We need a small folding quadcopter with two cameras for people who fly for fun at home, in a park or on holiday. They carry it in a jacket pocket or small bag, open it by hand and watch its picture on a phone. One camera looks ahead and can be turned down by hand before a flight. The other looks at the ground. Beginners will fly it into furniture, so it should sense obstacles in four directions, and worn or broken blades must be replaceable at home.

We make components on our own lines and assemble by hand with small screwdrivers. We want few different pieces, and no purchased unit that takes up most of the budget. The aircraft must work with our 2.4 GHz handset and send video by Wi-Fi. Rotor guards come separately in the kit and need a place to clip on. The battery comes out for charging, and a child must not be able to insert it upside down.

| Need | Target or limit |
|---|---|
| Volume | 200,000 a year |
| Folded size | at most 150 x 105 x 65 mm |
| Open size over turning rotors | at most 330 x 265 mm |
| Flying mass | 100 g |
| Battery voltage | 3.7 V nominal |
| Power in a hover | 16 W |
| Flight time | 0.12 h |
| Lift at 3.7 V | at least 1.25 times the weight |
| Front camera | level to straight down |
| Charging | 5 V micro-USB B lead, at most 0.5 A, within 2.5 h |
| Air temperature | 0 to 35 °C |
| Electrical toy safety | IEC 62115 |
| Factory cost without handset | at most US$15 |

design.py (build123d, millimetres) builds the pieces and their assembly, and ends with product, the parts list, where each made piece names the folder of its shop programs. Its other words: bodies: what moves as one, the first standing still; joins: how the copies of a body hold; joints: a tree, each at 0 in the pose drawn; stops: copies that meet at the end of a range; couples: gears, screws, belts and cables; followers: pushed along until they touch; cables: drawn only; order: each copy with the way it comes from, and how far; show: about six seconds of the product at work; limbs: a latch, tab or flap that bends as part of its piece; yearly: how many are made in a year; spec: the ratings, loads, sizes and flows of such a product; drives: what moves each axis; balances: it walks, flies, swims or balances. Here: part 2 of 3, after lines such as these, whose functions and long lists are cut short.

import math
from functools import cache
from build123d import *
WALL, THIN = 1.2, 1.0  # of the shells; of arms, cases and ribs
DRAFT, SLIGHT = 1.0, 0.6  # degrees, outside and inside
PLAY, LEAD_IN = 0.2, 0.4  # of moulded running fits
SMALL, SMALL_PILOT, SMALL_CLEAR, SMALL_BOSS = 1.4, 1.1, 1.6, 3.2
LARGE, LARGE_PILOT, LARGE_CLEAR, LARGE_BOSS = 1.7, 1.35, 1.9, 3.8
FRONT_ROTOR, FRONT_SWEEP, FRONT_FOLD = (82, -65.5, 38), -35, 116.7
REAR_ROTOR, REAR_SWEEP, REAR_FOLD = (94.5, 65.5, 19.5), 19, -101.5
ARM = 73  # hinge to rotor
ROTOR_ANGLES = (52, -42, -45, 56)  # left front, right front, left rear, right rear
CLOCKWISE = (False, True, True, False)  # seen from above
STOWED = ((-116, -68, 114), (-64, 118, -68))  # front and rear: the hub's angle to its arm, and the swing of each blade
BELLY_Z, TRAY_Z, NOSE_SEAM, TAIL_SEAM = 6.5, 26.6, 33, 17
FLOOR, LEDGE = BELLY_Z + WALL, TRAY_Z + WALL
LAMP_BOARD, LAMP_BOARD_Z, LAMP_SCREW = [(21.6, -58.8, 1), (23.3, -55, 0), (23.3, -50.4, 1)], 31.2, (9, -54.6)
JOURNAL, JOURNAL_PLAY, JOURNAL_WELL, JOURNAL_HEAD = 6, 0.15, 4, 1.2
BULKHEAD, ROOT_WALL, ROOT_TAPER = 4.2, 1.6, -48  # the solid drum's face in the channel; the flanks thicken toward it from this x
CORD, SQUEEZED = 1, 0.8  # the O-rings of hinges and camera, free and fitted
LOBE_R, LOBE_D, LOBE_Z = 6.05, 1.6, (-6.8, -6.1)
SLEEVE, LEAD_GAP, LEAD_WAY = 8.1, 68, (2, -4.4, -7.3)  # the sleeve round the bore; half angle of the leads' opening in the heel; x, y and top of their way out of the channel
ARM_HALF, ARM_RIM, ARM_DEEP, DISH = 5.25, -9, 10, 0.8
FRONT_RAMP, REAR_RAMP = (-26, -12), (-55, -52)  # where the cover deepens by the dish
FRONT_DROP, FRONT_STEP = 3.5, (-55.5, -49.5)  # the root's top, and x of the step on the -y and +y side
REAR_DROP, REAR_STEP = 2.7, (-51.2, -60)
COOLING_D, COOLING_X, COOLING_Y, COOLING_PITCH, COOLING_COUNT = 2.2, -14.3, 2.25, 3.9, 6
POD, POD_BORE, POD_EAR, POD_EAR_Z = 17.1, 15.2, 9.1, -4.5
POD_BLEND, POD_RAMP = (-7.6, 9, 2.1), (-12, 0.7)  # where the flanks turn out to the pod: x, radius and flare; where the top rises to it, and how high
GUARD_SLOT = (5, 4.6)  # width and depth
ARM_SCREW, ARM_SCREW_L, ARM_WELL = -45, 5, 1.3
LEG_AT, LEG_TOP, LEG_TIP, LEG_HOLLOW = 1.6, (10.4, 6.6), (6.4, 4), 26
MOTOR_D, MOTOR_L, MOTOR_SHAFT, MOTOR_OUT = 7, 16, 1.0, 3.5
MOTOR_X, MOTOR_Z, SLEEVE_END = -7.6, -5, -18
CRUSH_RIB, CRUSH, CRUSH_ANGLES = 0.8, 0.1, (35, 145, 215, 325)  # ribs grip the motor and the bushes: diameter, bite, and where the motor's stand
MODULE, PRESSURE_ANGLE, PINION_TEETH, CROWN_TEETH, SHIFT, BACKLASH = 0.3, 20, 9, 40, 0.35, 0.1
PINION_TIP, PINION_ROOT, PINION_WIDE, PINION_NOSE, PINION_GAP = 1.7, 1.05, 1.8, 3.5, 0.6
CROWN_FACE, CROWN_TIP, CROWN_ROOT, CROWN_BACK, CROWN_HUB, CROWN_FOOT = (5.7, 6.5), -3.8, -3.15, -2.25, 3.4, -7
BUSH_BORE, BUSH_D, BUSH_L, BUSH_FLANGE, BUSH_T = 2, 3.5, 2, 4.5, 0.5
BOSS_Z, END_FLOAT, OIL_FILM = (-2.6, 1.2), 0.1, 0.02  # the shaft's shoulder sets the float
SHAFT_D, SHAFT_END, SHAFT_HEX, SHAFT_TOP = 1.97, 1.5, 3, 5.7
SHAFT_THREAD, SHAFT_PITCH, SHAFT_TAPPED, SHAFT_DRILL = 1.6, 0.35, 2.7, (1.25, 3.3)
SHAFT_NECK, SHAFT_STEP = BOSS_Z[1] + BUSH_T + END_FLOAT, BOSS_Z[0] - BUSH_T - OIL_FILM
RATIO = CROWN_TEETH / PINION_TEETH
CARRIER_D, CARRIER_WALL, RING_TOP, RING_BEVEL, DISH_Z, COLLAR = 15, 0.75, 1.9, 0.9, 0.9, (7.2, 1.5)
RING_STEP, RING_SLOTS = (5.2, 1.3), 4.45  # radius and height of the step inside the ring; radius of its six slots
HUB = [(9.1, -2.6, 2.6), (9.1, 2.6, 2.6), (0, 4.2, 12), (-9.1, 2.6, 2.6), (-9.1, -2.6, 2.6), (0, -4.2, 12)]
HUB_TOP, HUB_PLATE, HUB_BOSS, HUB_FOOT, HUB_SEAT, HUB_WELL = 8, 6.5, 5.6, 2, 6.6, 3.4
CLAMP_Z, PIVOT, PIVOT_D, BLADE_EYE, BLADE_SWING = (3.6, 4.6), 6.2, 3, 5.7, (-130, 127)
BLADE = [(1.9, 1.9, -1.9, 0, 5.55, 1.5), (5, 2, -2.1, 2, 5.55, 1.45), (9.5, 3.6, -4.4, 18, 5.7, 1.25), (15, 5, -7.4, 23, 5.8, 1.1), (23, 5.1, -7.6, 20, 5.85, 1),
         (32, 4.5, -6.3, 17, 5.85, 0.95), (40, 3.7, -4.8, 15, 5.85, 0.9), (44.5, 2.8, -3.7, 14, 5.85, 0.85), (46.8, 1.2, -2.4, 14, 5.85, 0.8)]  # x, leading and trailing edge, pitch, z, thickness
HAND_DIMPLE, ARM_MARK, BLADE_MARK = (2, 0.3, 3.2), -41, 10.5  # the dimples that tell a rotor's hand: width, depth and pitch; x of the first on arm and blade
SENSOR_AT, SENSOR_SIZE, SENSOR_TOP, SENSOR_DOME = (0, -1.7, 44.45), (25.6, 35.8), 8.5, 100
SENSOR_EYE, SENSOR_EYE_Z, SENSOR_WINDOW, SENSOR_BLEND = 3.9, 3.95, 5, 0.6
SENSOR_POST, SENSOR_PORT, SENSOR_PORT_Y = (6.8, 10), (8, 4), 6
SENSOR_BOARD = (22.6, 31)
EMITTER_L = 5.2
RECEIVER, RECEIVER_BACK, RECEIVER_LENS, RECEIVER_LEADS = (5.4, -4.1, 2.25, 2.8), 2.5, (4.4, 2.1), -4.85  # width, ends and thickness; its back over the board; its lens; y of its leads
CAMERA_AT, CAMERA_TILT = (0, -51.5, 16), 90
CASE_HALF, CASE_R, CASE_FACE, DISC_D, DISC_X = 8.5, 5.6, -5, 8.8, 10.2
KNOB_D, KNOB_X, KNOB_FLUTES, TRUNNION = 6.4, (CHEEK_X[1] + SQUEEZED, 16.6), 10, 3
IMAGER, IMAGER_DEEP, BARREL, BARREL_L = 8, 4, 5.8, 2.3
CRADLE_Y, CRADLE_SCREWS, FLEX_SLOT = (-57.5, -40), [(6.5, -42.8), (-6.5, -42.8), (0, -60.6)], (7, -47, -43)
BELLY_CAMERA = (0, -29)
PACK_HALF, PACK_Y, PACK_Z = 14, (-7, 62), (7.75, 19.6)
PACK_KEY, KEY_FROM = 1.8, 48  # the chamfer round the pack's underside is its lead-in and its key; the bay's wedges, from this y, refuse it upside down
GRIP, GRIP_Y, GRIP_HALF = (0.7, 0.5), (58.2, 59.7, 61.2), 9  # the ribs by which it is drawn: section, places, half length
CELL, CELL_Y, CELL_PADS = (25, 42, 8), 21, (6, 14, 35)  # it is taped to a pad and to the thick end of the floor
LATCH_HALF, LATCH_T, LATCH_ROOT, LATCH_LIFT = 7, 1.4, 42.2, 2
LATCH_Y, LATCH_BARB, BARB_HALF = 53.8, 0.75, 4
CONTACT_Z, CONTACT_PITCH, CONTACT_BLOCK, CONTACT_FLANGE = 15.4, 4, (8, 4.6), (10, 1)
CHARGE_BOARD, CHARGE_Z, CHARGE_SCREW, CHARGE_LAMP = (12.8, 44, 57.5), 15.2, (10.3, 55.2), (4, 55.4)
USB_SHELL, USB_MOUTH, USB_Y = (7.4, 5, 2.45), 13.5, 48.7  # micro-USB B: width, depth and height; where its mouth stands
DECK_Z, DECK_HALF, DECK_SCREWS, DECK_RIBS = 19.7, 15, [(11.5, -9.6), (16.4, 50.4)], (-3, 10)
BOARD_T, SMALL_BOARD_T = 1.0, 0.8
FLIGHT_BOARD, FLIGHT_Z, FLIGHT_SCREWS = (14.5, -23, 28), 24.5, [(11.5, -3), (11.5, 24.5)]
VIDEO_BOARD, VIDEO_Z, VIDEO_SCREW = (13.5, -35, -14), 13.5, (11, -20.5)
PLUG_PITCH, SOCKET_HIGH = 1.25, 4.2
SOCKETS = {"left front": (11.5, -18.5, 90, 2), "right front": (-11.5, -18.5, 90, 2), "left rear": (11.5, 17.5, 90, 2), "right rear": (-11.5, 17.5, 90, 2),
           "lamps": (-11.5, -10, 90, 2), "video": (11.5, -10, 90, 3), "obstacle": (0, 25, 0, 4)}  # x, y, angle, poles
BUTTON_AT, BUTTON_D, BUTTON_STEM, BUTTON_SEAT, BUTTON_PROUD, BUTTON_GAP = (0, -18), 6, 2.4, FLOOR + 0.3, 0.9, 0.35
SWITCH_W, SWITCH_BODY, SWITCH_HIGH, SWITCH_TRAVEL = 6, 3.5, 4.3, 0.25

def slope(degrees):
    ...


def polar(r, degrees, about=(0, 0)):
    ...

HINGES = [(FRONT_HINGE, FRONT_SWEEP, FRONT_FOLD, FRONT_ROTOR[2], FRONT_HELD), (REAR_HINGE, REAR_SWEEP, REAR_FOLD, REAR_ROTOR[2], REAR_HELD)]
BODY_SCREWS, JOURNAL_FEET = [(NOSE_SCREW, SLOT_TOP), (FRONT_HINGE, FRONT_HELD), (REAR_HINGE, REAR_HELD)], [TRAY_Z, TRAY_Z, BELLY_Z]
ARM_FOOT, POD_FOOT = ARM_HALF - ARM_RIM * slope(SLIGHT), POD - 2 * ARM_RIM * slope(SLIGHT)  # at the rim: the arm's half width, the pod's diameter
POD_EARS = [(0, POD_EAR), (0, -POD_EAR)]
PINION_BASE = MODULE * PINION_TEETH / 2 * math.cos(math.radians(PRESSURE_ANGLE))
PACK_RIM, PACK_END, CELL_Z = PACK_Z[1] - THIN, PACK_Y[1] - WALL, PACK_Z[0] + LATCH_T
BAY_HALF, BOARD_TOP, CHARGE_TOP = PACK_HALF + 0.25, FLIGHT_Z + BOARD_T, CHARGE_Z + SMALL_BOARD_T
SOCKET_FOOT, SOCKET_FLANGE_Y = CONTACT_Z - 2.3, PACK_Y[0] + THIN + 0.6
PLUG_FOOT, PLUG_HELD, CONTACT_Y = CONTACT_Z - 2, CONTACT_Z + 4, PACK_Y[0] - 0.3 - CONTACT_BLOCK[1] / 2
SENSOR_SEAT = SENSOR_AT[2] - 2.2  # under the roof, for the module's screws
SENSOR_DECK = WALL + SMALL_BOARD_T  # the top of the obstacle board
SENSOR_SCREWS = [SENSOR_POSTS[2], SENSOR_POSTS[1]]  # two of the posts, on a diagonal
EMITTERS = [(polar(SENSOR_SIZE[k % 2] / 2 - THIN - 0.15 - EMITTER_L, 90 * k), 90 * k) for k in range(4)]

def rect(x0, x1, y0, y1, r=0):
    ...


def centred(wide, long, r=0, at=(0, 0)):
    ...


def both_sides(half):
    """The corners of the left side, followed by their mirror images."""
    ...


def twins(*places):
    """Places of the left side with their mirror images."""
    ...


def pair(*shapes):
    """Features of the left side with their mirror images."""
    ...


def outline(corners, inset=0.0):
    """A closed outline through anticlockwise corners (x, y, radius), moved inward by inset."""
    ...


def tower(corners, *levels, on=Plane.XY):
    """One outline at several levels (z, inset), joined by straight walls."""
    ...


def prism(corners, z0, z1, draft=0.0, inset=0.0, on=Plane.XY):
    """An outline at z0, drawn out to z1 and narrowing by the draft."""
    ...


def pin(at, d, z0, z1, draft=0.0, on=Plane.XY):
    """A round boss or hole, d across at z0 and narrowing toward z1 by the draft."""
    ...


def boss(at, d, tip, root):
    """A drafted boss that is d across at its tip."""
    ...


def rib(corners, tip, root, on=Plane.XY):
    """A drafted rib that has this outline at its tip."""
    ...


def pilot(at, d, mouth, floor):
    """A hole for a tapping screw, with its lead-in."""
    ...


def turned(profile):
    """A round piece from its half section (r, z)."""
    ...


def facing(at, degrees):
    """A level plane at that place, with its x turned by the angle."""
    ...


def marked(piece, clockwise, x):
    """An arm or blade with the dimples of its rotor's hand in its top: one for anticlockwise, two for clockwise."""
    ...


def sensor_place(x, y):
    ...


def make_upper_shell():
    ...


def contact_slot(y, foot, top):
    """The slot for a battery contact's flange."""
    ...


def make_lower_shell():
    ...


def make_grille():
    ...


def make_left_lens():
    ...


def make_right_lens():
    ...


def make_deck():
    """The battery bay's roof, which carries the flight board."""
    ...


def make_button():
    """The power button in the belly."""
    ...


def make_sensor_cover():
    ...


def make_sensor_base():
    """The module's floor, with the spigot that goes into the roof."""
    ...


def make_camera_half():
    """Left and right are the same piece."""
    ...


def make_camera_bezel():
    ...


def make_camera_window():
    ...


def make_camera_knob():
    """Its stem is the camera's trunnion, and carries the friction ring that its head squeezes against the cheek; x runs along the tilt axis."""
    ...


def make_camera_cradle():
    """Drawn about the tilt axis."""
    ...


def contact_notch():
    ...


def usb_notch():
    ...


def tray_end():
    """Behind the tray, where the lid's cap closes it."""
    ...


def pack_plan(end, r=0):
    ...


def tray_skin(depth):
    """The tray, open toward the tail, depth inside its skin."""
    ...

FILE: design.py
def make_battery_tray():
    floor, half, (wide, high) = PACK_Z[0] + THIN, CONTACT_BLOCK[0] / 2, GRIP
    with BuildPart() as room:
        add(tray_skin(THIN))
        add([prism(rect(-8, 8, *CELL_PADS[:2]), PACK_Z[0], CELL_Z), prism(rect(-20, 20, CELL_PADS[2], 95), PACK_Z[0], CELL_Z)], mode=Mode.SUBTRACT)
    with BuildPart() as tray:
        add(tray_skin(0))
        add([room.part, tray_end()], mode=Mode.SUBTRACT)
        # The socket's flange lies in two slotted posts, which take the push and the pull of plugging, and its body on a shelf
        add(pair(rib(rect(half + 0.12, CONTACT_FLANGE[0] / 2 + THIN + 0.1, PACK_Y[0] + 0.5, SOCKET_FLANGE_Y + 1.7), PACK_RIM, PACK_Z[0] + PACK_KEY) & tray_skin(0.1),
                 rib(rect(half + 0.04, CONTACT_FLANGE[0] / 2 + THIN + 0.18, PACK_Y[0] + 1.5, SOCKET_FLANGE_Y + 1.78), PACK_Z[0] + PACK_KEY, floor - 0.2)))
        add(rib(rect(-THIN / 2, THIN / 2, PACK_Y[0] + 0.5, PACK_Y[0] + CONTACT_BLOCK[1]), SOCKET_FOOT, floor - 0.2) & tray_skin(0.1))
        add([contact_notch(), contact_slot(SOCKET_FLANGE_Y, SOCKET_FOOT, PACK_Z[1]), usb_notch()], mode=Mode.SUBTRACT)
        add(pair(boss(CHARGE_SCREW, SMALL_BOSS, CHARGE_Z, floor)))
        add(pair(pilot(CHARGE_SCREW, SMALL_PILOT, CHARGE_Z, CHARGE_Z - 4)), mode=Mode.SUBTRACT)
        # The latch: a tongue cut free in the floor, its barb and its finger tab
        add(pair(prism(rect(LATCH_HALF, LATCH_HALF + 1.1, LATCH_ROOT, 80, 0.5), 0, CELL_Z + 1)), mode=Mode.SUBTRACT)
        add(prism(rect(-LATCH_HALF, LATCH_HALF, PACK_END - 2, PACK_Y[1], 0.8), PACK_Z[0], CELL_Z))
        add(prism([(LATCH_Y - 3, PACK_Z[0]), (LATCH_Y - 0.5, PACK_Z[0] - LATCH_BARB), (LATCH_Y, PACK_Z[0] - LATCH_BARB), (LATCH_Y, PACK_Z[0])], -BARB_HALF, BARB_HALF, on=Plane.YZ))
        add([prism(centred(2 * LATCH_HALF - 2, wide, 0, (0, y)), PACK_Z[0], PACK_Z[0] - high, 10) for y in GRIP_Y[1:]])
        add(pair(*(prism(centred(2 * high, wide + 0.2, 0.2, (PACK_HALF, y)), PACK_RIM, PACK_Z[0] + PACK_KEY + 1, SLIGHT) for y in GRIP_Y[:2])))
    return tray.part


def make_battery_lid():
    nose, inner = 0.6, PACK_HALF - THIN - 0.05
    with BuildPart() as cap:
        add(prism(rect(-PACK_HALF + 0.02, PACK_HALF - 0.02, PACK_END, PACK_Y[1] - 0.02, 0.5), PACK_RIM, PACK_Z[0], SLIGHT))
        add(tray_skin(0), mode=Mode.INTERSECT)
        add(prism(rect(-LATCH_HALF - 0.4, LATCH_HALF + 0.4, PACK_END - 1, PACK_Y[1] + 1), PACK_Z[0] - 1, CELL_Z + LATCH_LIFT, SLIGHT), mode=Mode.SUBTRACT)  # its top stops the latch
    with BuildPart() as lid:
        add(prism(pack_plan(PACK_Y[1], 0.6), PACK_RIM, PACK_Z[1]))
        add(prism([(PACK_Y[0], PACK_Z[1] - nose), (PACK_Y[0] + 2 * nose, PACK_Z[1]), (PACK_Y[0], PACK_Z[1])], -20, 20, on=Plane.YZ), mode=Mode.SUBTRACT)
        add(cap.part)
        add([prism(centred(2 * GRIP_HALF, GRIP[0], 0, (0, y)), PACK_Z[1], PACK_Z[1] + GRIP[1], 10) for y in GRIP_Y])
        add(pair(prism(rect(inner - THIN, inner, PACK_Y[0] + 2.2, CHARGE_BOARD[1] - 1), PACK_RIM, PACK_RIM - 0.9)))  # lips that locate it
        add(pin(CHARGE_LAMP, 1.2, PACK_RIM, PACK_Z[1]), mode=Mode.SUBTRACT)
    return lid.part


# ---------------------------------------------------------------- arms

def arm_plan(half):
    """From the hinge's drum to the blend into the pod."""
    x, r, flare = POD_BLEND
    return [(-4, -half - flare), (-4, half + flare), (x, half, r), (-ARM - half, half, half), (-ARM - half, -half, half), (x, -half, r)]


def channel_plan():
    """The outline round the channel, which ends at the solid drum."""
    end, root = BULKHEAD - THIN - ARM, ARM_HALF + THIN - ROOT_WALL
    return [(0, -ARM_HALF), (0, ARM_HALF), (ROOT_TAPER, ARM_HALF), (end, root, 2), (end, -root, 2), (ROOT_TAPER, -ARM_HALF)]


def root_step(front, depth):
    """What is taken off the arm's top at the root, behind a slanted ramp."""
    drop, (a, b) = (FRONT_DROP, FRONT_STEP) if front else (REAR_DROP, REAR_STEP)
    corners = [(a - (b - a), -3 * ARM_HALF), (b + (b - a), 3 * ARM_HALF), (-2 * ARM, 3 * ARM_HALF), (-2 * ARM, -3 * ARM_HALF)]
    return tower(corners, (-drop - depth, 0.8 * drop - 0.5 * depth), (1 - depth, -0.8 - 0.5 * depth))


@cache
def arm_skin(front, depth):
    """The arm between drum and pod; with depth, its channel."""
    foot, edge = ARM_RIM - 2 * depth, 0.3 * (not depth)
    with BuildPart() as skin:
        levels = [(foot, depth + foot * slope(SLIGHT)), (-depth - edge, depth)] + [(0, edge)] * (not depth)
        add(tower(channel_plan() if depth else arm_plan(ARM_HALF), *levels))
        add(root_step(front, depth), mode=Mode.SUBTRACT)
    return skin.part


def lead_way(z0):
    """The groove that takes the motor's leads out of the channel and round the outside of the hinge's sleeve."""
    on, (x, y, top) = facing((-ARM, 0), 0), LEAD_WAY
    with BuildPart() as way:
        add(prism([(0, 0), polar(10, 180 - LEAD_GAP), (-15, 0), polar(10, 180 + LEAD_GAP)], z0, LOBE_Z[0], on=on))
        add(prism([(0, 0), (-10, -10), (x, -10), (x, y), (BULKHEAD + 2, -3.6), (BULKHEAD + 2, -2)], z0, top, on=on))
        add(pin((0, 0), SLEEVE, z0, LOBE_Z[0], on=on), mode=Mode.SUBTRACT)
    return way.part


def hinge_bore(foot):
    """It has the journal's draft, and a lead-in at the foot."""
    d = JOURNAL + JOURNAL_PLAY
    return pin((-ARM, 0), d, -ARM_DEEP, 0, SLIGHT) + pin((-ARM, 0), d + LEAD_IN, foot, foot + LEAD_IN, 35)


def detent_lobes(fold):
    """One lobe for the open arm and one for the folded; their pointed tops lead the finger on."""
    r, (low, high) = LOBE_D / 2, LOBE_Z
    lobe = turned([(0, low), (r, low), (r, high), (0, high + 2 * r)])
    return [Pos(*polar(LOBE_R - r, 180 + side * fold / 2, (-ARM, 0))) * lobe for side in (1, -1)]


def cooling_holes(count, z0, z1):
    return [pin((COOLING_X - k * COOLING_PITCH, side * COOLING_Y), COOLING_D, z0, z1) for k in range(count) for side in (1, -1)]


def guard_slot():
    return prism(rect(POD_BORE / 2 - 2, POD, -GUARD_SLOT[0] / 2, GUARD_SLOT[0] / 2), -GUARD_SLOT[1], 1, -DRAFT)


@cache
def arm(front):
    """A left arm: a channel, open below, between the hinge's drum and the pod."""
    with BuildPart() as shell:
        add(arm_skin(front, 0))
        add(turned([(0, ARM_RIM), (POD_FOOT / 2, ARM_RIM), (POD / 2, -0.6), (POD / 2 - 0.5, 0.15), (0, 0.15)]))
        add(prism([(POD_RAMP[0], 0), (POD_RAMP[0], -0.5), (-6, -0.5), (-6, POD_RAMP[1])], 0.7 - ARM_HALF, ARM_HALF - 0.7, on=Plane.XZ))
        for x, y in POD_EARS:  # screw bosses, each under a narrow rib
            add(pin((x, y), SMALL_BOSS, ARM_RIM, POD_EAR_Z - 0.5, SLIGHT))
            add(pin((x, y), SMALL_BOSS - 0.09, POD_EAR_Z - 0.5, POD_EAR_Z, 45))
            add(prism(centred(1.6, 2.4, 0.7, (x, y - math.copysign(0.9, y))), POD_EAR_Z - 1, -1, 2))
        add(arm_skin(front, THIN), mode=Mode.SUBTRACT)
        add(pin((0, 0), POD_BORE, 0, 1) + pin((0, 0), POD_BORE, 0, ARM_RIM, -SLIGHT), mode=Mode.SUBTRACT)
        add([guard_slot(), *cooling_holes(COOLING_COUNT, -2, 1)], mode=Mode.SUBTRACT)
        # Detent lobes, hinge bore, the way for the leads and the cover's boss
        add(detent_lobes(FRONT_FOLD if front else REAR_FOLD))
        add([hinge_bore(ARM_RIM), lead_way(ARM_RIM)], mode=Mode.SUBTRACT)
        add(boss((ARM_SCREW, 0), SMALL_BOSS, ARM_RIM + ARM_WELL, -THIN / 2))
        add([pilot(at, SMALL_PILOT, ARM_RIM, ARM_RIM + 3.8) for at in POD_EARS], mode=Mode.SUBTRACT)
        add(pilot((ARM_SCREW, 0), SMALL_PILOT, ARM_RIM + ARM_WELL, ARM_RIM + ARM_WELL + 4.6), mode=Mode.SUBTRACT)
    return shell.part


def leg(depth):
    """A front leg, which stands square to the body; with depth, its hollow."""
    on, long = facing((LEG_AT, 0), -FRONT_SWEEP), FRONT_ROTOR[2] - ARM_DEEP
    sizes = lambda down: [top + (tip - top) * down / long for top, tip in zip(LEG_TOP, LEG_TIP)]
    levels = [(-2, depth), (LEG_HOLLOW, depth)] if depth else [(-0.5, 0), (long - 0.6, 0), (long, 0.5)]
    return Solid.make_loft([on * Pos(0, 0, -ARM_DEEP - down) * outline(centred(*sizes(down), 1.3), inset) for down, inset in levels], ruled=True)


@cache
def arm_cover(front):
    """Closes a left arm from below. It deepens toward the pod: the front one is solid there, ears and all, and carries the leg; the rear one is dished."""
    low, (shallow, deep) = -ARM_DEEP, FRONT_RAMP if front else REAR_RAMP
    with BuildPart() as cover:
        add(prism(arm_plan(ARM_FOOT), ARM_RIM, low - DISH, 3))
        add(pin((0, 0), POD_FOOT, ARM_RIM, low - DISH, 3))
        add([pin(at, SMALL_BOSS + 0.5, ARM_RIM, low - DISH, 3) for at in POD_EARS])
        add(prism([(-2 * ARM, low - 2), (deep, low - 2), (deep, low - DISH), (shallow, low), (-2 * ARM, low)], -10, 10, on=Plane.XZ), mode=Mode.SUBTRACT)
        if front:
            add(leg(0))
            add(leg(THIN), mode=Mode.SUBTRACT)
        else:
            add([prism(rect(deep + 1.5, 0, -2.9, 2.9), ARM_RIM, low - DISH + WALL), pin((0, 0), POD_BORE - 3, ARM_RIM, low - DISH + WALL)], mode=Mode.SUBTRACT)
        # Rails and a key against the drum that locate it, the motor's back stop, the sunk screw, the journal's eye and vents
        inner, floor = ARM_FOOT - THIN - 0.08, low + 0.1
        add([prism(rect(ARM_SCREW + 5, MOTOR_X - MOTOR_L - 2, *sorted((side * inner, side * (inner - WALL)))), ARM_RIM - 0.2, ARM_RIM + 1) for side in (1, -1)])
        add(prism(rect(BULKHEAD - ARM, BULKHEAD + WALL - ARM, -1.6, 1.6), ARM_RIM - 0.2, ARM_RIM + 1, 3))
        add(prism(rect(MOTOR_X - MOTOR_L - 0.1 - WALL, MOTOR_X - MOTOR_L - 0.1, -2.4, 2.4), floor, ARM_RIM + 1.8))
        add(pin((ARM_SCREW, 0), 5, floor, ARM_RIM + ARM_WELL))
        add([pin((ARM_SCREW, 0), 3.1, low + ARM_WELL, low - 2, -DRAFT), pin((-ARM, 0), JOURNAL + PLAY, low, ARM_RIM), pin((-ARM, 0), JOURNAL + PLAY + LEAD_IN, low, low + LEAD_IN, 35),
             *cooling_holes(2, low - 2, ARM_RIM)], mode=Mode.SUBTRACT)
        add([pin(at, SMALL_CLEAR, low - 2, 0) for at in (*POD_EARS, (ARM_SCREW, 0))], mode=Mode.SUBTRACT)
    return cover.part


def make_left_front_arm():
    return marked(arm(True), CLOCKWISE[0], ARM_MARK)


def make_right_front_arm():
    return marked(mirror(arm(True), Plane.XZ), CLOCKWISE[1], ARM_MARK)


def make_left_rear_arm():
    return marked(arm(False), CLOCKWISE[2], ARM_MARK)


def make_right_rear_arm():
    return marked(mirror(arm(False), Plane.XZ), CLOCKWISE[3], ARM_MARK)


def make_left_front_cover():
    return arm_cover(True)


def make_right_front_cover():
    return mirror(arm_cover(True), Plane.XZ)


def make_rear_cover():
    return arm_cover(False)


# ---------------------------------------------------------------- rotor drive

def motor_seat(reach):
    """The motor's bore with its crush ribs, and the pinion's way through the skirt."""
    r, way = MOTOR_D / 2 + 0.05, PINION_TIP + 0.25
    profile = [(0, SLEEVE_END - reach), (r + 0.15, SLEEVE_END - reach), (r + 0.15, SLEEVE_END), (r, SLEEVE_END + 0.5), (r, MOTOR_X), (way, MOTOR_X), (way, MOTOR_X + 2), (0, MOTOR_X + 2)]
    crush_rib = turned([(0, SLEEVE_END + 0.6), (0.2, SLEEVE_END + 0.6), (CRUSH_RIB / 2, SLEEVE_END + 1.8), (CRUSH_RIB / 2, MOTOR_X), (0, MOTOR_X)])
    ribs = [Pos(*polar((MOTOR_D + CRUSH_RIB) / 2 - CRUSH, 90 + angle)) * crush_rib for angle in CRUSH_ANGLES]
    return Location((0, 0, MOTOR_Z), (0, 90, 0)) * (turned(profile) - ribs)


def make_gear_carrier():
    r, lean = CARRIER_D / 2, (DISH_Z - ARM_RIM) * slope(SLIGHT)
    inner, ceiling = r - CARRIER_WALL, DISH_Z - 0.8
    with BuildPart() as carrier:
        add(turned([(0, DISH_Z), (RING_STEP[0], DISH_Z), (RING_STEP[0] + 0.1, RING_STEP[1]), (r - RING_BEVEL - 0.7, RING_STEP[1]), (r - RING_BEVEL - 0.6, RING_TOP),
                    (r - RING_BEVEL, RING_TOP), (r, RING_TOP - 1.1), (r + lean, ARM_RIM), (0, ARM_RIM)]))
        # Two cheeks that grip the motor
        for side in (1, -1):
            add(prism(rect(SLEEVE_END, -5, *sorted((side * 2, side * (ARM_FOOT - THIN - 0.03)))), ARM_RIM, -THIN - 0.03, SLIGHT))
        add(pin((0, 0), 2 * inner, ceiling, ARM_RIM, -SLIGHT), mode=Mode.SUBTRACT)
        add(motor_seat(1), mode=Mode.SUBTRACT)
        add(pin((0, 0), BUSH_D + 1.7, BOSS_Z[0], ceiling, -SLIGHT))
        add(pin((0, 0), COLLAR[0], DISH_Z, COLLAR[1], 8))
        add([pin((0, 0), BUSH_FLANGE + 0.7, BOSS_Z[1], COLLAR[1]), pin((0, 0), BUSH_D + 0.02, *BOSS_Z)], mode=Mode.SUBTRACT)
        add([pin(polar((BUSH_D + CRUSH_RIB) / 2 - CRUSH, 60 * k), CRUSH_RIB, *BOSS_Z) for k in range(6)])
        with BuildSketch(Plane.XY.offset(DISH_Z)):
            with PolarLocations(RING_SLOTS, 6, 30):
                SlotOverall(2.4, 1, rotation=90)
        extrude(amount=-1, mode=Mode.SUBTRACT)
    return carrier.part


def involute(angle):
    return math.tan(angle) - angle


def tooth_half_angle(r):
    """Half the angle that a pinion tooth takes up at that radius."""
    thick = MODULE * (math.pi / 2 + 2 * SHIFT * slope(PRESSURE_ANGLE)) - BACKLASH / 2
    return math.degrees(thick / (MODULE * PINION_TEETH) + involute(math.radians(PRESSURE_ANGLE)) - involute(math.acos(min(PINION_BASE / r, 1))))


def make_pinion():
    """Module 0.3, 9 teeth. It is pressed on until the shaft meets the floor of its bore; the teeth's coned ends find the crown's gaps."""
    radii = [PINION_ROOT, PINION_BASE, (PINION_BASE + PINION_TIP) / 2, PINION_TIP]
    with BuildPart() as pinion:
        with BuildSketch():
            with BuildLine():
                for k in range(PINION_TEETH):
                    middle, pitch = 360 * k / PINION_TEETH, 360 / PINION_TEETH
                    up, down = ([polar(r, middle + side * tooth_half_angle(r)) for r in radii] for side in (-1, 1))
                    for flank in (up, down):
                        Line(*flank[:2])
                        ThreePointArc(*flank[1:])
                    Line(up[-1], down[-1])
                    Line(down[0], polar(PINION_ROOT, middle + pitch - tooth_half_angle(PINION_ROOT)))
            make_face()
        extrude(amount=PINION_NOSE)
        nose = PINION_ROOT - 0.05
        add(turned([(0, 0), (PINION_TIP + 0.1, 0), (PINION_TIP + 0.1, PINION_WIDE), (nose, PINION_WIDE + 0.8), (nose - 0.05, PINION_NOSE), (0, PINION_NOSE)]), mode=Mode.INTERSECT)
        add(pilot((0, 0), MOTOR_SHAFT - 0.01, 0, MOTOR_OUT - PINION_GAP), mode=Mode.SUBTRACT)  # the knurl on the motor's shaft cuts into it
    return pinion.part


def crown_tooth_section(r):
    """A crown tooth at that radius is a rack tooth that fills the pinion's gap."""
    rolling = r / RATIO
    flank = math.tan(math.acos(PINION_BASE / rolling))
    half = rolling * math.radians(180 / PINION_TEETH - tooth_half_angle(rolling)) - BACKLASH / 2
    foot, tip = [(half + (z - MOTOR_Z - rolling) * flank, z) for z in (CROWN_ROOT, CROWN_TIP)]
    return Plane.YZ.offset(r) * outline([(-foot[0], foot[1]), foot, tip, (-tip[0], tip[1])])


def make_crown_gear():
    """Module 0.3, 40 teeth, facing down. Its back is dished round the lower bush, and it is pressed on up to the shaft's shoulder."""
    tooth = Solid.make_loft([crown_tooth_section(r) for r in CROWN_FACE], ruled=True)
    rim, hub, dish, bore = CROWN_FACE[1] + 0.05, CROWN_HUB / 2, BUSH_FLANGE / 2 + 0.6, (SHAFT_END - 0.06) / 2
    with BuildPart() as gear:
        add(turned([(bore, CROWN_FOOT), (hub - 0.05, CROWN_FOOT), (hub, SHAFT_STEP - THIN), (dish - 0.2, SHAFT_STEP - THIN), (dish + 0.9, CROWN_ROOT), (rim, CROWN_ROOT), (rim, CROWN_BACK),
                    (dish, CROWN_BACK), (dish, SHAFT_STEP + 0.3), (dish - 0.3, SHAFT_STEP), (bore + 0.08, SHAFT_STEP), (bore, SHAFT_STEP - 0.15)]))
        with PolarLocations(0, CROWN_TEETH):
            add(tooth)
    return gear.part


def make_rotor_shaft():
    """Headed with a hexagon, tapped M1.6, knurled for the crown gear."""
    with BuildPart() as shaft:
        add(turned([(0, CROWN_FOOT), (SHAFT_END / 2 - 0.2, CROWN_FOOT), (SHAFT_END / 2, CROWN_FOOT + LEAD_IN), (SHAFT_END / 2, SHAFT_STEP), (SHAFT_D / 2, SHAFT_STEP), (SHAFT_D / 2, SHAFT_NECK), (0, SHAFT_NECK)]))
        with BuildSketch(Plane.XY.offset(SHAFT_NECK)):
            RegularPolygon(SHAFT_HEX / 2, 6, major_radius=False)
        extrude(amount=SHAFT_TOP - SHAFT_NECK)
        floor, core = SHAFT_TOP - SHAFT_DRILL[1], SHAFT_DRILL[0] / 2
        add(turned([(0, SHAFT_TOP), (core, SHAFT_TOP), (core, floor), (0, floor - core * slope(31))]), mode=Mode.SUBTRACT)
        add(pin((0, 0), SHAFT_THREAD, SHAFT_TOP, SHAFT_TOP - SHAFT_TAPPED), mode=Mode.SUBTRACT)
    return shaft.part


def hub_posts():
    return twins((PIVOT, 0))


def make_hub():
    with BuildPart() as hub:
        add(tower(HUB, (HUB_PLATE, 0), (HUB_TOP - 0.6, 0.05), (HUB_TOP - 0.2, 0.3), (HUB_TOP, 0.8)))
        add(pin((0, 0), HUB_BOSS, HUB_PLATE, HUB_FOOT, SLIGHT))
        add([pin(at, PIVOT_D, HUB_PLATE, CLAMP_Z[1]) for at in hub_posts()])
        add([pin(at, SMALL_PILOT, CLAMP_Z[1], HUB_TOP) for at in hub_posts()], mode=Mode.SUBTRACT)
        with BuildSketch(Plane.XY.offset(SHAFT_TOP)):  # the socket for the shaft's hexagon
            RegularPolygon(SHAFT_HEX / 2 + 0.02, 6, major_radius=False)
        extrude(amount=HUB_FOOT - SHAFT_TOP, taper=-SLIGHT, mode=Mode.SUBTRACT)
        add(pin((0, 0), SHAFT_HEX + 0.9, HUB_FOOT, HUB_FOOT + 0.5, 45), mode=Mode.SUBTRACT)
        add([pin((0, 0), HUB_WELL, HUB_SEAT, HUB_TOP), pin((0, 0), SHAFT_THREAD + 0.15, SHAFT_TOP, HUB_SEAT)], mode=Mode.SUBTRACT)
    return hub.part


def make_blade_clamp():
    """Keeps both blades on the hub's posts."""
    with BuildPart() as clamp:
        add(prism(HUB, CLAMP_Z[1], CLAMP_Z[0], 5))
        Hole((HUB_BOSS + 0.1) / 2)
        with Locations(*hub_posts()):
            Hole(SMALL_CLEAR / 2)
    return clamp.part


def blade_line(row, y):
    """Height of the blade's mean line at y: pitched and cambered."""
    _, lead, trail, pitch, z, _ = row
    return z + y * slope(pitch) + 0.012 * (lead - y) * (y - trail) * pitch / 15


@cache
def plain_blade():
    """An anticlockwise blade without its mark, drawn about its pivot."""
    sections = []
    for row in BLADE:
        x, lead, trail, _, _, thick = row
        edge = max(thick - 0.35, 0.7)  # blunt edges, which the mould can fill
        top, bottom = ([(x, y, blade_line(row, y) + side * t / 2) for y, t in ((trail, edge), ((lead + trail) / 2, thick), (lead, edge))] for side in (1, -1))
        sections.append(Wire([Edge.make_spline(top), Edge.make_line(top[2], bottom[2]), Edge.make_spline(bottom[::-1]), Edge.make_line(bottom[0], top[0])]))
    with BuildPart() as blade:
        add(Solid.make_loft(sections))
        add(pin((0, 0), BLADE_EYE, CLAMP_Z[1] + PLAY / 2, HUB_PLATE - PLAY / 2))
        Hole((PIVOT_D + PLAY) / 2)
    return blade.part


def make_anticlockwise_blade():
    return marked(plain_blade(), False, BLADE_MARK)


def make_clockwise_blade():
    return marked(mirror(plain_blade(), Plane.XZ), True, BLADE_MARK)


# ---------------------------------------------------------------- boards

FLIGHT_OUTLINE, VIDEO_OUTLINE, OBSTACLE_OUTLINE = rect(-FLIGHT_BOARD[0], *FLIGHT_BOARD, 1.5), rect(-VIDEO_BOARD[0], *VIDEO_BOARD, 1.5), centred(*SENSOR_BOARD, 1.5)
CHARGE_OUTLINE, CHARGE_PADS = rect(-CHARGE_BOARD[0], *CHARGE_BOARD, 1), [(x, CHARGE_BOARD[1] + 1.6) for x in (-6.6, -8.6, -10.6)]
USB_ORIGIN, USB_PEGS, USB_TABS = 3.4, (-4.86, 2.5, 0.85), (-2.16, 3.5, 0.6, 1.3)  # Molex 105017, from its mouth: the footprint's origin; x, y and hole of the shell's pegs and tabs
CONTACT_PINS = twins((CONTACT_PITCH / 2, CONTACT_Y))
LEAD_PITCH, LEAD_BEND = 2.54, 1  # of the emitters; the receiver has the same pitch
EMITTER_PINS = [[polar(side * LEAD_PITCH / 2, way + 90, polar(-LEAD_BEND, way, at)) for side in (1, -1)] for at, way in EMITTERS]
RECEIVER_PINS = [(k * LEAD_PITCH, RECEIVER_LEADS) for k in (-1, 0, 1)]
VIDEO_PADS, OBSTACLE_PADS, LAMP_PADS = [(7 + 2 * k, -15.8) for k in range(3)], [(1.8 * k - 2.7, SENSOR_PORT_Y) for k in range(4)], [(-1.3, -52.5), (1.3, -52.5)]
FLEX_SOCKETS, AERIAL_PADS = [(0, -23.4), (2.5, BELLY_CAMERA[1])], [(-6.5, 25.5), (-12, -33.3)]  # the nose camera's socket is on top and opens forward; the belly camera's is underneath and opens to the left
WIRE_HOLE, SOCKET_HOLE, LEAD_HOLE, CONTACT_HOLE, BUTTON_HOLE = 0.6, 0.6, 0.8, 1.6, BUTTON_STEM + 0.4


def poles(x, y, turn, count):
    """The pins of a socket."""
    return [polar(PLUG_PITCH * (k - (count - 1) / 2), turn, (x, y)) for k in range(count)]


def bare_board(corners, thick, *holes):
    """holes: a diameter with its places."""
    with BuildPart() as board:
        with BuildSketch():
            add(Face(outline(corners)))
            for d, places in holes:
                with Locations(*places):
                    Circle(d / 2, mode=Mode.SUBTRACT)
        extrude(amount=thick)
    return board.part


def make_flight_board():
    sockets = [at for socket in SOCKETS.values() for at in poles(*socket)]
    return bare_board(FLIGHT_OUTLINE, BOARD_T, (SMALL_CLEAR, twins(*FLIGHT_SCREWS)), (SOCKET_HOLE, sockets), (CONTACT_HOLE, CONTACT_PINS), (WIRE_HOLE, AERIAL_PADS[:1]))


def make_video_board():
    return bare_board(VIDEO_OUTLINE, SMALL_BOARD_T, (SMALL_CLEAR, twins(VIDEO_SCREW)), (BUTTON_HOLE, [BUTTON_AT]), (WIRE_HOLE, VIDEO_PADS + AERIAL_PADS[1:]))


def make_lamp_board():
    return bare_board(both_sides(LAMP_BOARD), SMALL_BOARD_T, (SMALL_CLEAR, twins(LAMP_SCREW)), (WIRE_HOLE, LAMP_PADS))


def make_charge_board():
    (x, y, d), (tab_x, tab_y, wide, long) = USB_PEGS, USB_TABS
    with BuildPart() as board:
        add(bare_board(CHARGE_OUTLINE, SMALL_BOARD_T, (SMALL_CLEAR, twins(CHARGE_SCREW)), (WIRE_HOLE, CHARGE_PADS), (d, [(USB_MOUTH + x, USB_Y + side * y) for side in (1, -1)])))
        with BuildSketch():
            with Locations(*((USB_MOUTH + tab_x, USB_Y + side * tab_y) for side in (1, -1))):
                SlotOverall(long, wide)
        extrude(amount=SMALL_BOARD_T, mode=Mode.SUBTRACT)
    return board.part


def make_obstacle_board():
    return bare_board(OBSTACLE_OUTLINE, SMALL_BOARD_T, (SMALL_CLEAR, SENSOR_SCREWS), (LEAD_HOLE, sum(EMITTER_PINS, RECEIVER_PINS)), (WIRE_HOLE, OBSTACLE_PADS))

# ---------------------------------------------------------------- bought parts

def make_motor():
    """Coreless 716, wound for 17,000 rpm a volt; the shaft points to +z from the front face."""
    with BuildPart() as can:
        add(pin((0, 0), MOTOR_D, 0, -MOTOR_L))
        fillet(can.edges().group_by(Axis.Z)[-1], 0.4)
        add(pin((0, 0), 2.5, 0, 0.5))
        add([pin((0, 0), MOTOR_D - 1, -MOTOR_L, 0.4 - MOTOR_L), pin((0, 0), MOTOR_SHAFT + 0.06, 0.5, 2 - MOTOR_L)], mode=Mode.SUBTRACT)
    return can.part


def make_motor_shaft():
    """Its end is knurled to 1.1 for the pinion, and drawn plain."""
    with BuildPart() as shaft:
        add(pin((0, 0), MOTOR_SHAFT, MOTOR_OUT, 3 - MOTOR_L))
        chamfer(shaft.edges().group_by(Axis.Z)[-1], 0.1)
    return shaft.part


def make_bush():
    """The flange seats on z = 0."""
    low = BUSH_T - BUSH_L
    return turned([(BUSH_BORE / 2, low), (BUSH_D / 2 - 0.15, low), (BUSH_D / 2, low + 0.2), (BUSH_D / 2, 0), (BUSH_FLANGE / 2, 0), (BUSH_FLANGE / 2, BUSH_T), (BUSH_BORE / 2, BUSH_T)])


def screw(d, long, head, high, point):
    """Pan head with a cross recess; the head bears on z = 0."""
    with BuildPart() as part:
        add(turned([(0, -long), (0.15 if point > 0.5 else d / 2 - point, -long), (d / 2, point - long), (d / 2, 0), (head / 2, 0), (head / 2, 0.55 * high), (0.33 * head, high), (0, high)]))
        with Locations((0, 0, high)):
            for turn in (0, 90):
                Box(0.55 * head, 0.14 * head, high, rotation=(0, 0, turn), mode=Mode.SUBTRACT)
    return part.part


def make_small_screw(long):
    return screw(SMALL, long, 2.7, 1.16, 0.8 * SMALL)


def make_body_screw():
    return screw(LARGE, 6, 3.2, 1.41, 0.8 * LARGE)


def make_hub_screw():
    return screw(SHAFT_THREAD, 3, 3.2, 1.3, 0.2)


def make_o_ring(bore):
    with BuildPart() as ring:
        Torus((bore + CORD) / 2, CORD / 2)
    return ring.part


def make_camera_module():
    """The holder's shoulder lies on z = 0 and the barrel points to +z."""
    with BuildPart() as module:
        add(prism(centred(IMAGER, IMAGER, 0.4), 0, -IMAGER_DEEP))
        add(pin((0, 0), BARREL, 0, BARREL_L))
        add(pin((0, 0), BARREL - 0.8, BARREL_L, BARREL_L - 0.6), mode=Mode.SUBTRACT)
    return module.part


def make_camera_lens():
    r = BARREL / 2 - 0.4
    with BuildPart() as lens:
        with BuildSketch(Plane.XZ):
            with BuildLine():
                Polyline((0, BARREL_L + 0.3), (0, BARREL_L - 0.6), (r, BARREL_L - 0.6), (r, BARREL_L - 0.3))
                TangentArc((0, BARREL_L + 0.3), (r, BARREL_L - 0.3), tangent=(1, 0))
            make_face()
        revolve(axis=Axis.Z)
    return lens.part


def make_emitter():
    """A 3 mm LED along +x from its flange, with its leads bent down through the board."""
    down = WALL - 0.7 - SENSOR_EYE_Z
    with BuildPart() as led:
        add([pin((0, 0), 3.8, 0, 1, on=Plane.YZ), pin((0, 0), 3, 1, EMITTER_L, on=Plane.YZ)])
        fillet(led.edges().group_by(Axis.X)[-1], 1.4)
        for y in (LEAD_PITCH / 2, -LEAD_PITCH / 2):
            add(prism(rect(-LEAD_BEND - 0.25, 0, y - 0.25, y + 0.25), -0.25, 0.25))
            add(prism(centred(0.5, 0.5, 0, (-LEAD_BEND, y)), 0, down))
    return led.part


def make_receiver():
    """Minimold infrared receiver with its leads bent square; the board's top is at z = 0."""
    (wide, y0, y1, thick), (lens, high) = RECEIVER, RECEIVER_LENS
    face = RECEIVER_BACK + thick
    with BuildPart() as receiver:
        add(prism(rect(-wide / 2, wide / 2, y0, y1, 0.3), RECEIVER_BACK, face))
        add(pin((0, 0), lens, face, face + high))
        fillet(receiver.edges().group_by(Axis.Z)[-1], high - 0.1)
        for x, y in RECEIVER_PINS:
            add(prism(rect(x - 0.25, x + 0.25, y - 0.2, y0 + 0.5), RECEIVER_BACK + 1, RECEIVER_BACK + 1.4))
            add(prism(centred(0.5, 0.4, 0, (x, y)), RECEIVER_BACK + 1, -SMALL_BOARD_T - 0.7))
    return receiver.part


def make_socket(count):
    """Upright 1.25 mm socket with its keyway; it stands on z = 0."""
    wide = PLUG_PITCH * (count - 1) + 3
    with BuildPart() as socket:
        add(prism(centred(wide, 3.2), 0, SOCKET_HIGH))
        add([prism(centred(wide - 0.8, 2.2), 1, SOCKET_HIGH), prism(rect(-0.5, 0.5, 0, 2), 1.6, SOCKET_HIGH)], mode=Mode.SUBTRACT)
        add([pin(at, 0.4, 0, -BOARD_T - 0.8) for at in poles(0, 0, 0, count)])
    return socket.part


def make_plug(count):
    wide = PLUG_PITCH * (count - 1) + 3
    with BuildPart() as plug:
        add([prism(centred(wide - 0.84, 2.24), 1, SOCKET_HIGH), prism(rect(-0.45, 0.45, 0, 1.5), 1.8, SOCKET_HIGH), prism(centred(wide, 3), SOCKET_HIGH, SOCKET_HIGH + 0.9)])
    return plug.part


def contact_blades(*levels):
    """The two blades, or their slots: one section at several places (y, inset)."""
    return [tower(centred(0.8, 3, 0, (x, CONTACT_Z)), *((-y, inset) for y, inset in levels), on=Plane.XZ) for x, _ in CONTACT_PINS]


def make_battery_plug():
    """Two-pole blade plug under the flight board, with a flange for the housing and tapered tips."""
    tip = PACK_Y[0] + 3.6
    with BuildPart() as plug:
        add(prism(centred(*CONTACT_BLOCK, 0.4, (0, CONTACT_Y)), PLUG_FOOT, FLIGHT_Z))
        add(prism(centred(*CONTACT_FLANGE, 0, (0, CONTACT_Y)), PLUG_FOOT, PLUG_HELD))
        add(contact_blades((CONTACT_Y, 0), (tip - 0.6, 0), (tip, 0.2)))
        add([pin(at, 1.4, FLIGHT_Z, BOARD_TOP + 0.6) for at in CONTACT_PINS])
    return plug.part


def make_battery_socket():
    """Its slots are flared."""
    with BuildPart() as socket:
        add(prism(centred(*CONTACT_BLOCK, 0, (0, PACK_Y[0] + CONTACT_BLOCK[1] / 2)), SOCKET_FOOT, PACK_RIM))
        add(prism(centred(*CONTACT_FLANGE, 0, (0, SOCKET_FLANGE_Y)), SOCKET_FOOT, PACK_RIM))
        add(contact_blades((PACK_Y[0], -0.5), (PACK_Y[0] + 0.8, -0.01), (PACK_Y[0] + 4, -0.01)), mode=Mode.SUBTRACT)
    return socket.part


def make_usb_socket():
    """Micro-USB B, whose opening is 6.9 x 1.85; it stands on z = 0, with its mouth on x = 0."""
    wide, deep, high = USB_SHELL
    section = [(-wide / 2 + 1, 0, 0.4), (wide / 2 - 1, 0, 0.4), (wide / 2, 1, 0.4), (wide / 2, high, 0.5), (-wide / 2, high, 0.5), (-wide / 2, 1, 0.4)]
    with BuildPart() as socket:
        add(prism(section, 0, -deep, on=Plane.YZ))
        add(prism(section, 0, -3.5, 0, 0.25, on=Plane.YZ), mode=Mode.SUBTRACT)
        add(prism(centred(5, 0.6, 0, (0, 1.6)), -0.8, -deep, on=Plane.YZ))
        for side in (1, -1):  # the shell's legs, which go through the board
            add(prism(centred(0.25, 0.6, 0, (USB_PEGS[0], side * USB_PEGS[1])), 0.5, -SMALL_BOARD_T))
            add(prism(centred(0.8, 0.25, 0, (USB_TABS[0], side * (USB_TABS[1] + 0.06))), 1.2, -SMALL_BOARD_T))
    return socket.part


def make_cell():
    """802540 pouch with its protection board under tape; it lies on z = 0."""
    with BuildPart() as cell:
        add(prism(rect(-CELL[0] / 2, CELL[0] / 2, 0, CELL[2], 2), CELL[1] / 2 - 4, -CELL[1] / 2, on=Plane.XZ))
        add(prism(rect(1 - CELL[0] / 2, CELL[0] / 2 - 1, 2, CELL[2] - 2, 0.8), CELL[1] / 2 - 4, CELL[1] / 2, on=Plane.XZ))
    return cell.part


def make_switch():
    """6 x 6 tactile switch; it stands on z = 0."""
    with BuildPart() as body:
        add(prism(centred(SWITCH_W, SWITCH_W, 0.3), 0, SWITCH_BODY))
        add([prism(centred(9, 0.7, 0, (0, y)), 0, 0.3) for y in (2.25, -2.25)])
        add(pin((0, 0), 3.6, SWITCH_BODY, SWITCH_BODY - 1 - SWITCH_TRAVEL), mode=Mode.SUBTRACT)
    return body.part


def make_switch_stem():
    with BuildPart() as stem:
        add(pin((0, 0), 3.5, SWITCH_BODY - 1, SWITCH_HIGH))
    return stem.part


# ---------------------------------------------------------------- places

NAMES = ("left front", "right front", "left rear", "right rear")
SIDES = (1, -1, 1, -1)
ARMS = [Location((side * x, y, z), (0, 0, 90 - side * (90 - sweep))) for (x, y, z), sweep in ((FRONT_ROTOR, FRONT_SWEEP), (REAR_ROTOR, REAR_SWEEP)) for side in (1, -1)]
MOTORS = [place * Location((MOTOR_X, 0, MOTOR_Z), (0, 90, 0)) for place in ARMS]
ROTORS = [Location(place.position, (0, 0, angle)) for place, angle in zip(ARMS, ROTOR_ANGLES)]
BLADES = [[rotor * Rot(0, 0, turn) * Pos(PIVOT, 0, 0) for turn in (0, 180)] for rotor in ROTORS]
CAMERA, SENSOR, UPSIDE_DOWN = Pos(*CAMERA_AT), Pos(*SENSOR_AT), Rot(180, 0, 0)
CAMERA_HALVES = [CAMERA, CAMERA * Rot(0, 180, 0)]
CAMERA_FACE = CAMERA * Location((0, CASE_FACE, 0), (90, 0, 0))
IMAGERS = [CAMERA_FACE * Pos(0, 0, -WALL), Pos(*BELLY_CAMERA, FLOOR) * UPSIDE_DOWN]
SWITCH = Pos(*BUTTON_AT, FLIGHT_Z) * UPSIDE_DOWN


def socket_places(count):
    return [Location((x, y, BOARD_TOP), (0, 0, turn)) for x, y, turn, n in SOCKETS.values() if n == count]


if __name__ == "__main__":
    carrier, motor, motor_shaft, pinion, crown, shaft, bush = make_gear_carrier(), make_motor(), make_motor_shaft(), make_pinion(), make_crown_gear(), make_rotor_shaft(), make_bush()
    hub, clamp, clockwise, anticlockwise, rear_cover = make_hub(), make_blade_clamp(), make_clockwise_blade(), make_anticlockwise_blade(), make_rear_cover()
    small_screw, arm_screw, long_screw, body_screw, hub_screw = make_small_screw(4), make_small_screw(ARM_SCREW_L), make_small_screw(7), make_body_screw(), make_hub_screw()
    camera_half, knob, ring, imager, lens, emitter = make_camera_half(), make_camera_knob(), make_o_ring(TRUNNION), make_camera_module(), make_camera_lens(), make_emitter()
    socket, plug, hinge_ring = make_socket(2), make_plug(2), make_o_ring(JOURNAL)
    assembly = Compound(children=[
        Location() * make_lower_shell(),  # Lower shell-1
        Location() * make_upper_shell(),  # Upper shell-1
        Location() * make_grille(),  # Grille-1
        Location() * make_left_lens(),  # Left lens-1
        Location() * make_right_lens(),  # Right lens-1
        Pos(0, 0, DECK_Z) * make_deck(),  # Deck-1
        Pos(*BUTTON_AT) * make_button(),  # Power button-1
        *[Pos(*at, z - JOURNAL_HEAD) * UPSIDE_DOWN * body_screw for place, z in BODY_SCREWS for at in twins(place)],  # Body screw
        *[Pos(*at, DECK_Z + THIN) * small_screw for at in twins(*DECK_SCREWS)],  # Deck screw
        Pos(0, 0, FLIGHT_Z) * make_flight_board(),  # Flight board-1
        Pos(0, 0, VIDEO_Z) * make_video_board(),  # Video board-1
        Pos(0, 0, LAMP_BOARD_Z) * make_lamp_board(),  # Lamp board-1
        *[Pos(*at, BOARD_TOP) * small_screw for at in twins(*FLIGHT_SCREWS)],  # Board screw
        *[Pos(*at, VIDEO_Z + SMALL_BOARD_T) * small_screw for at in twins(VIDEO_SCREW)],  # Board screw
        *[Pos(*at, LAMP_BOARD_Z + SMALL_BOARD_T) * small_screw for at in twins(LAMP_SCREW)],  # Lamp screw
        SWITCH * make_switch(),  # Power switch-1
        SWITCH * make_switch_stem(),  # Switch stem-1
        Location() * make_battery_plug(),  # Battery plug-1
        *[place * socket for place in socket_places(2)],  # Two-pole socket
        *[place * plug for place in socket_places(2)],  # Two-pole plug
        socket_places(3)[0] * make_socket(3),  # Video socket-1
        socket_places(3)[0] * make_plug(3),  # Video plug-1
        socket_places(4)[0] * make_socket(4),  # Obstacle socket-1
        socket_places(4)[0] * make_plug(4),  # Obstacle plug-1
        SENSOR * make_sensor_cover(),  # Obstacle cover-1
        SENSOR * make_sensor_base(),  # Obstacle base-1
        SENSOR * Pos(0, 0, WALL) * make_obstacle_board(),  # Obstacle board-1
        *[SENSOR * Location((*at, SENSOR_EYE_Z), (0, 0, way)) * emitter for at, way in EMITTERS],  # Infrared emitter
        SENSOR * Pos(0, 0, SENSOR_DECK) * make_receiver(),  # Infrared receiver-1
        *[Pos(*sensor_place(*at), SENSOR_SEAT) * UPSIDE_DOWN * long_screw for at in SENSOR_SCREWS],  # Roof screw
        CAMERA * make_camera_cradle(),  # Camera cradle-1
        *[Pos(*at, TRAY_Z - WALL) * UPSIDE_DOWN * small_screw for at in CRADLE_SCREWS],  # Cradle screw
        *[place * camera_half for place in CAMERA_HALVES],  # Camera half
        *[place * knob for place in CAMERA_HALVES],  # Camera knob
        *[place * Location((KNOB_X[0] - SQUEEZED / 2, 0, 0), (0, 90, 0)) * ring for place in CAMERA_HALVES],  # Friction ring
        CAMERA_FACE * make_camera_bezel(),  # Camera bezel-1
        CAMERA_FACE * make_camera_window(),  # Camera window-1
        *[place * imager for place in IMAGERS],  # Camera module
        *[place * lens for place in IMAGERS],  # Camera lens
        Location() * make_battery_tray(),  # Battery tray-1
        Location() * make_battery_lid(),  # Battery lid-1
        Location() * make_battery_socket(),  # Battery socket-1
        Pos(0, CELL_Y, CELL_Z) * make_cell(),  # Cell-1
        Pos(0, 0, CHARGE_Z) * make_charge_board(),  # Charge board-1
        Pos(USB_MOUTH, USB_Y, CHARGE_TOP) * make_usb_socket(),  # Charge socket-1
        *[Pos(*at, CHARGE_TOP) * small_screw for at in twins(CHARGE_SCREW)],  # Charge screw
        ARMS[0] * make_left_front_arm(),  # Left front arm-1
        ARMS[1] * make_right_front_arm(),  # Right front arm-1
        ARMS[2] * make_left_rear_arm(),  # Left rear arm-1
        ARMS[3] * make_right_rear_arm(),  # Right rear arm-1
        ARMS[0] * make_left_front_cover(),  # Left front cover-1
        ARMS[1] * make_right_front_cover(),  # Right front cover-1
        *[place * rear_cover for place in ARMS[2:]],  # Rear cover
        *[place * Pos(*at) * UPSIDE_DOWN * arm_screw for place in ARMS for at in [(x, y, -ARM_DEEP - DISH) for x, y in POD_EARS] + [(ARM_SCREW, 0, ARM_WELL - ARM_DEEP)]],  # Arm screw
        *[Pos(*at, held - SQUEEZED / 2) * hinge_ring for hinge, *_, held in HINGES for at in twins(hinge)],  # Hinge ring
        *[place * carrier for place in ARMS],  # Gear carrier
        *[place * seat * bush for place in ARMS for seat in (Pos(0, 0, BOSS_Z[1]), Pos(0, 0, BOSS_Z[0]) * UPSIDE_DOWN)],  # Bush
        *[place * motor for place in MOTORS],  # Motor
        *[place * motor_shaft for place in MOTORS],  # Motor shaft
        *[place * Pos(0, 0, PINION_GAP) * pinion for place in MOTORS],  # Pinion
        *[place * crown for place in ARMS],  # Crown gear
        *[place * shaft for place in ROTORS],  # Rotor shaft
        *[place * hub for place in ROTORS],  # Hub
        *[place * Pos(0, 0, HUB_SEAT) * hub_screw for place in ROTORS],  # Hub screw
        *[place * clamp for place in ROTORS],  # Blade clamp
        *[place * Pos(*at, CLAMP_Z[0]) * UPSIDE_DOWN * small_screw for place in ROTORS for at in hub_posts()],  # Blade screw
        *[place * clockwise for places, way in zip(BLADES, CLOCKWISE) if way for place in places],  # Clockwise blade
        *[place * anticlockwise for places, way in zip(BLADES, CLOCKWISE) if not way for place in places],  # Anticlockwise blade
    ])


# ---------------------------------------------------------------- product

def point(place, *at):
    return [round(v, 2) for v in (place * Pos(*at)).position]


def way(place, *along):
    return [round(v, 4) for v in (place * Pos(*along)).position - place.position]


def copies(piece, *numbers):
    return [f"{piece}-{n}" for n in numbers]


def moulded(folder, material, finish):
    return {"folder": folder, "material": material, "finish": finish}


def tapping(d, long):
    return {"bought": f"TAPPING {d}x{long}", "finish": "blackened steel"}


def connector(name, grams):
    return {"bought": name, "material": "PA66 with tinned brass contacts", "finish": "white plastic", "grams": grams}


def cable(d, colour, *points, start=None, end=None):
    """A lead through (body, place) points; it runs on smoothly through each."""
    at = [Vector(*p) for _, p in points]
    runs = [(b - a).normalized() for a, b in zip(at, at[1:])]
    ways = [Vector(*start) if start else runs[0], *(a + b for a, b in zip(runs, runs[1:])), Vector(*end) if end else runs[-1]]
    return {"d": d, "finish": colour, "through": [[body, [round(v, 2) for v in p], [round(v, 3) for v in w.normalized()]] for (body, _), p, w in zip(points, at, ways)]}


UP, DOWN, PLUG_TOP, LEAD = (0, 0, 1), (0, 0, -1), BOARD_TOP + SOCKET_HIGH + 0.9, 0.7
NOSE_MOUTH, BELLY_MOUTH = (FLEX_SOCKETS[0][0], FLEX_SOCKETS[0][1] - 1.6, VIDEO_Z + SMALL_BOARD_T + 0.5), (FLEX_SOCKETS[1][0] + 1.6, FLEX_SOCKETS[1][1], VIDEO_Z - 0.5)


def motor_lead(k, wire):
    """From the motor's back along the arm, through the drum's groove, round its sleeve, under the detent finger, and up to its plug in a bow that gives the 9 mm of a fold with slack to spare."""
    hinge, sweep, fold, top, _ = HINGES[k // 2]
    side, flank, z = SIDES[k], -SIDES[k], ARM_RIM + 0.45 + 0.8 * wire
    wrap = [(*polar(SLEEVE / 2 + 0.4, angle, (-ARM, 0)), z) for angle in [305, 280, 255] + [225, 195, 165] * (fold < 0)]
    inside = [(MOTOR_X - MOTOR_L + 0.4, flank * 1.2, MOTOR_Z - 1 + 2 * wire), (-32, flank * 2, -6.4 + 1.5 * wire), (ARM_SCREW, flank * 3.2, -6.6 + wire), (-58, flank * 2.6, z + 0.6),
              (BULKHEAD + 1 - ARM, flank * 3, z), *((x, side * y, z) for x, y, z in wrap)]
    x, y = poles(*SOCKETS[NAMES[k - k % 2]])[wire]
    out = (*polar(5.6, sweep + 180 + fold / 2 - math.copysign(3, fold), hinge), top + z)
    if k < 2:
        bow = [(13.6, -27, top + z + 0.3), (10.4 + wire, -28.6 - wire / 2, 33), (10 + wire, -26.4 - wire / 2, 37 + wire), (x, y - 2.8, PLUG_TOP + 5.8 + wire)]
    else:
        bow = [(17.3, 45.3, top + z + 1.8), (16.2, 42.5, 18 + wire), (15, 34, 24.5 + 1.3 * wire), (13, 26, 32.6 - wire), (x + 0.2, y + 3.2, PLUG_TOP + 4.8 - wire)]
    colour = (("red", "blue") if CLOCKWISE[k] else ("white", "black"))[1 - wire] + " plastic"
    points = [(f"{NAMES[k]} arm", point(ARMS[k], *p)) for p in inside] + [("frame", (side * a, b, c)) for a, b, c in [out, *bow, (x, y, PLUG_TOP)]]
    return cable(LEAD, colour, *points, start=way(ARMS[k], -1, 0, 0), end=DOWN)


def on_frame(*points):
    return [("frame", p) for p in points]


def arm_copies(k):
    return [f"{NAMES[k].capitalize()} arm-1", f"{NAMES[k].capitalize()} cover-1" if k < 2 else f"Rear cover-{k - 1}"]


def blade_copy(k, n):
    return f"{'Clockwise' if CLOCKWISE[k] else 'Anticlockwise'} blade-{2 * (k // 2) + n + 1}"


def stowed(k, turns=0):
    """The joint values at which a rotor's blades lie along its arm."""
    name, (hub_angle, *swings) = NAMES[k], STOWED[k // 2]
    angle = (ARMS[k].orientation.Z + SIDES[k] * hub_angle - ROTOR_ANGLES[k] + 180) % 360 - 180
    return {f"{name} rotor": round(angle) + spun(turns)[f"{name} rotor"], **{f"{name} blade {b}": swing for b, swing in enumerate(swings, 1)}}


def spun(turns):
    return {f"{name} rotor": (-360 if clockwise else 360) * turns for name, clockwise in zip(NAMES, CLOCKWISE)}


def put(names, origin, travel):
    return {"put": [names] if isinstance(names, str) else names, "from": list(origin), "travel": travel}


bodies, joints, stops, couples, limbs, followers, drives, joins, order = {"frame": ["Lower shell-1"]}, [], [], [], [], [], [], [], []
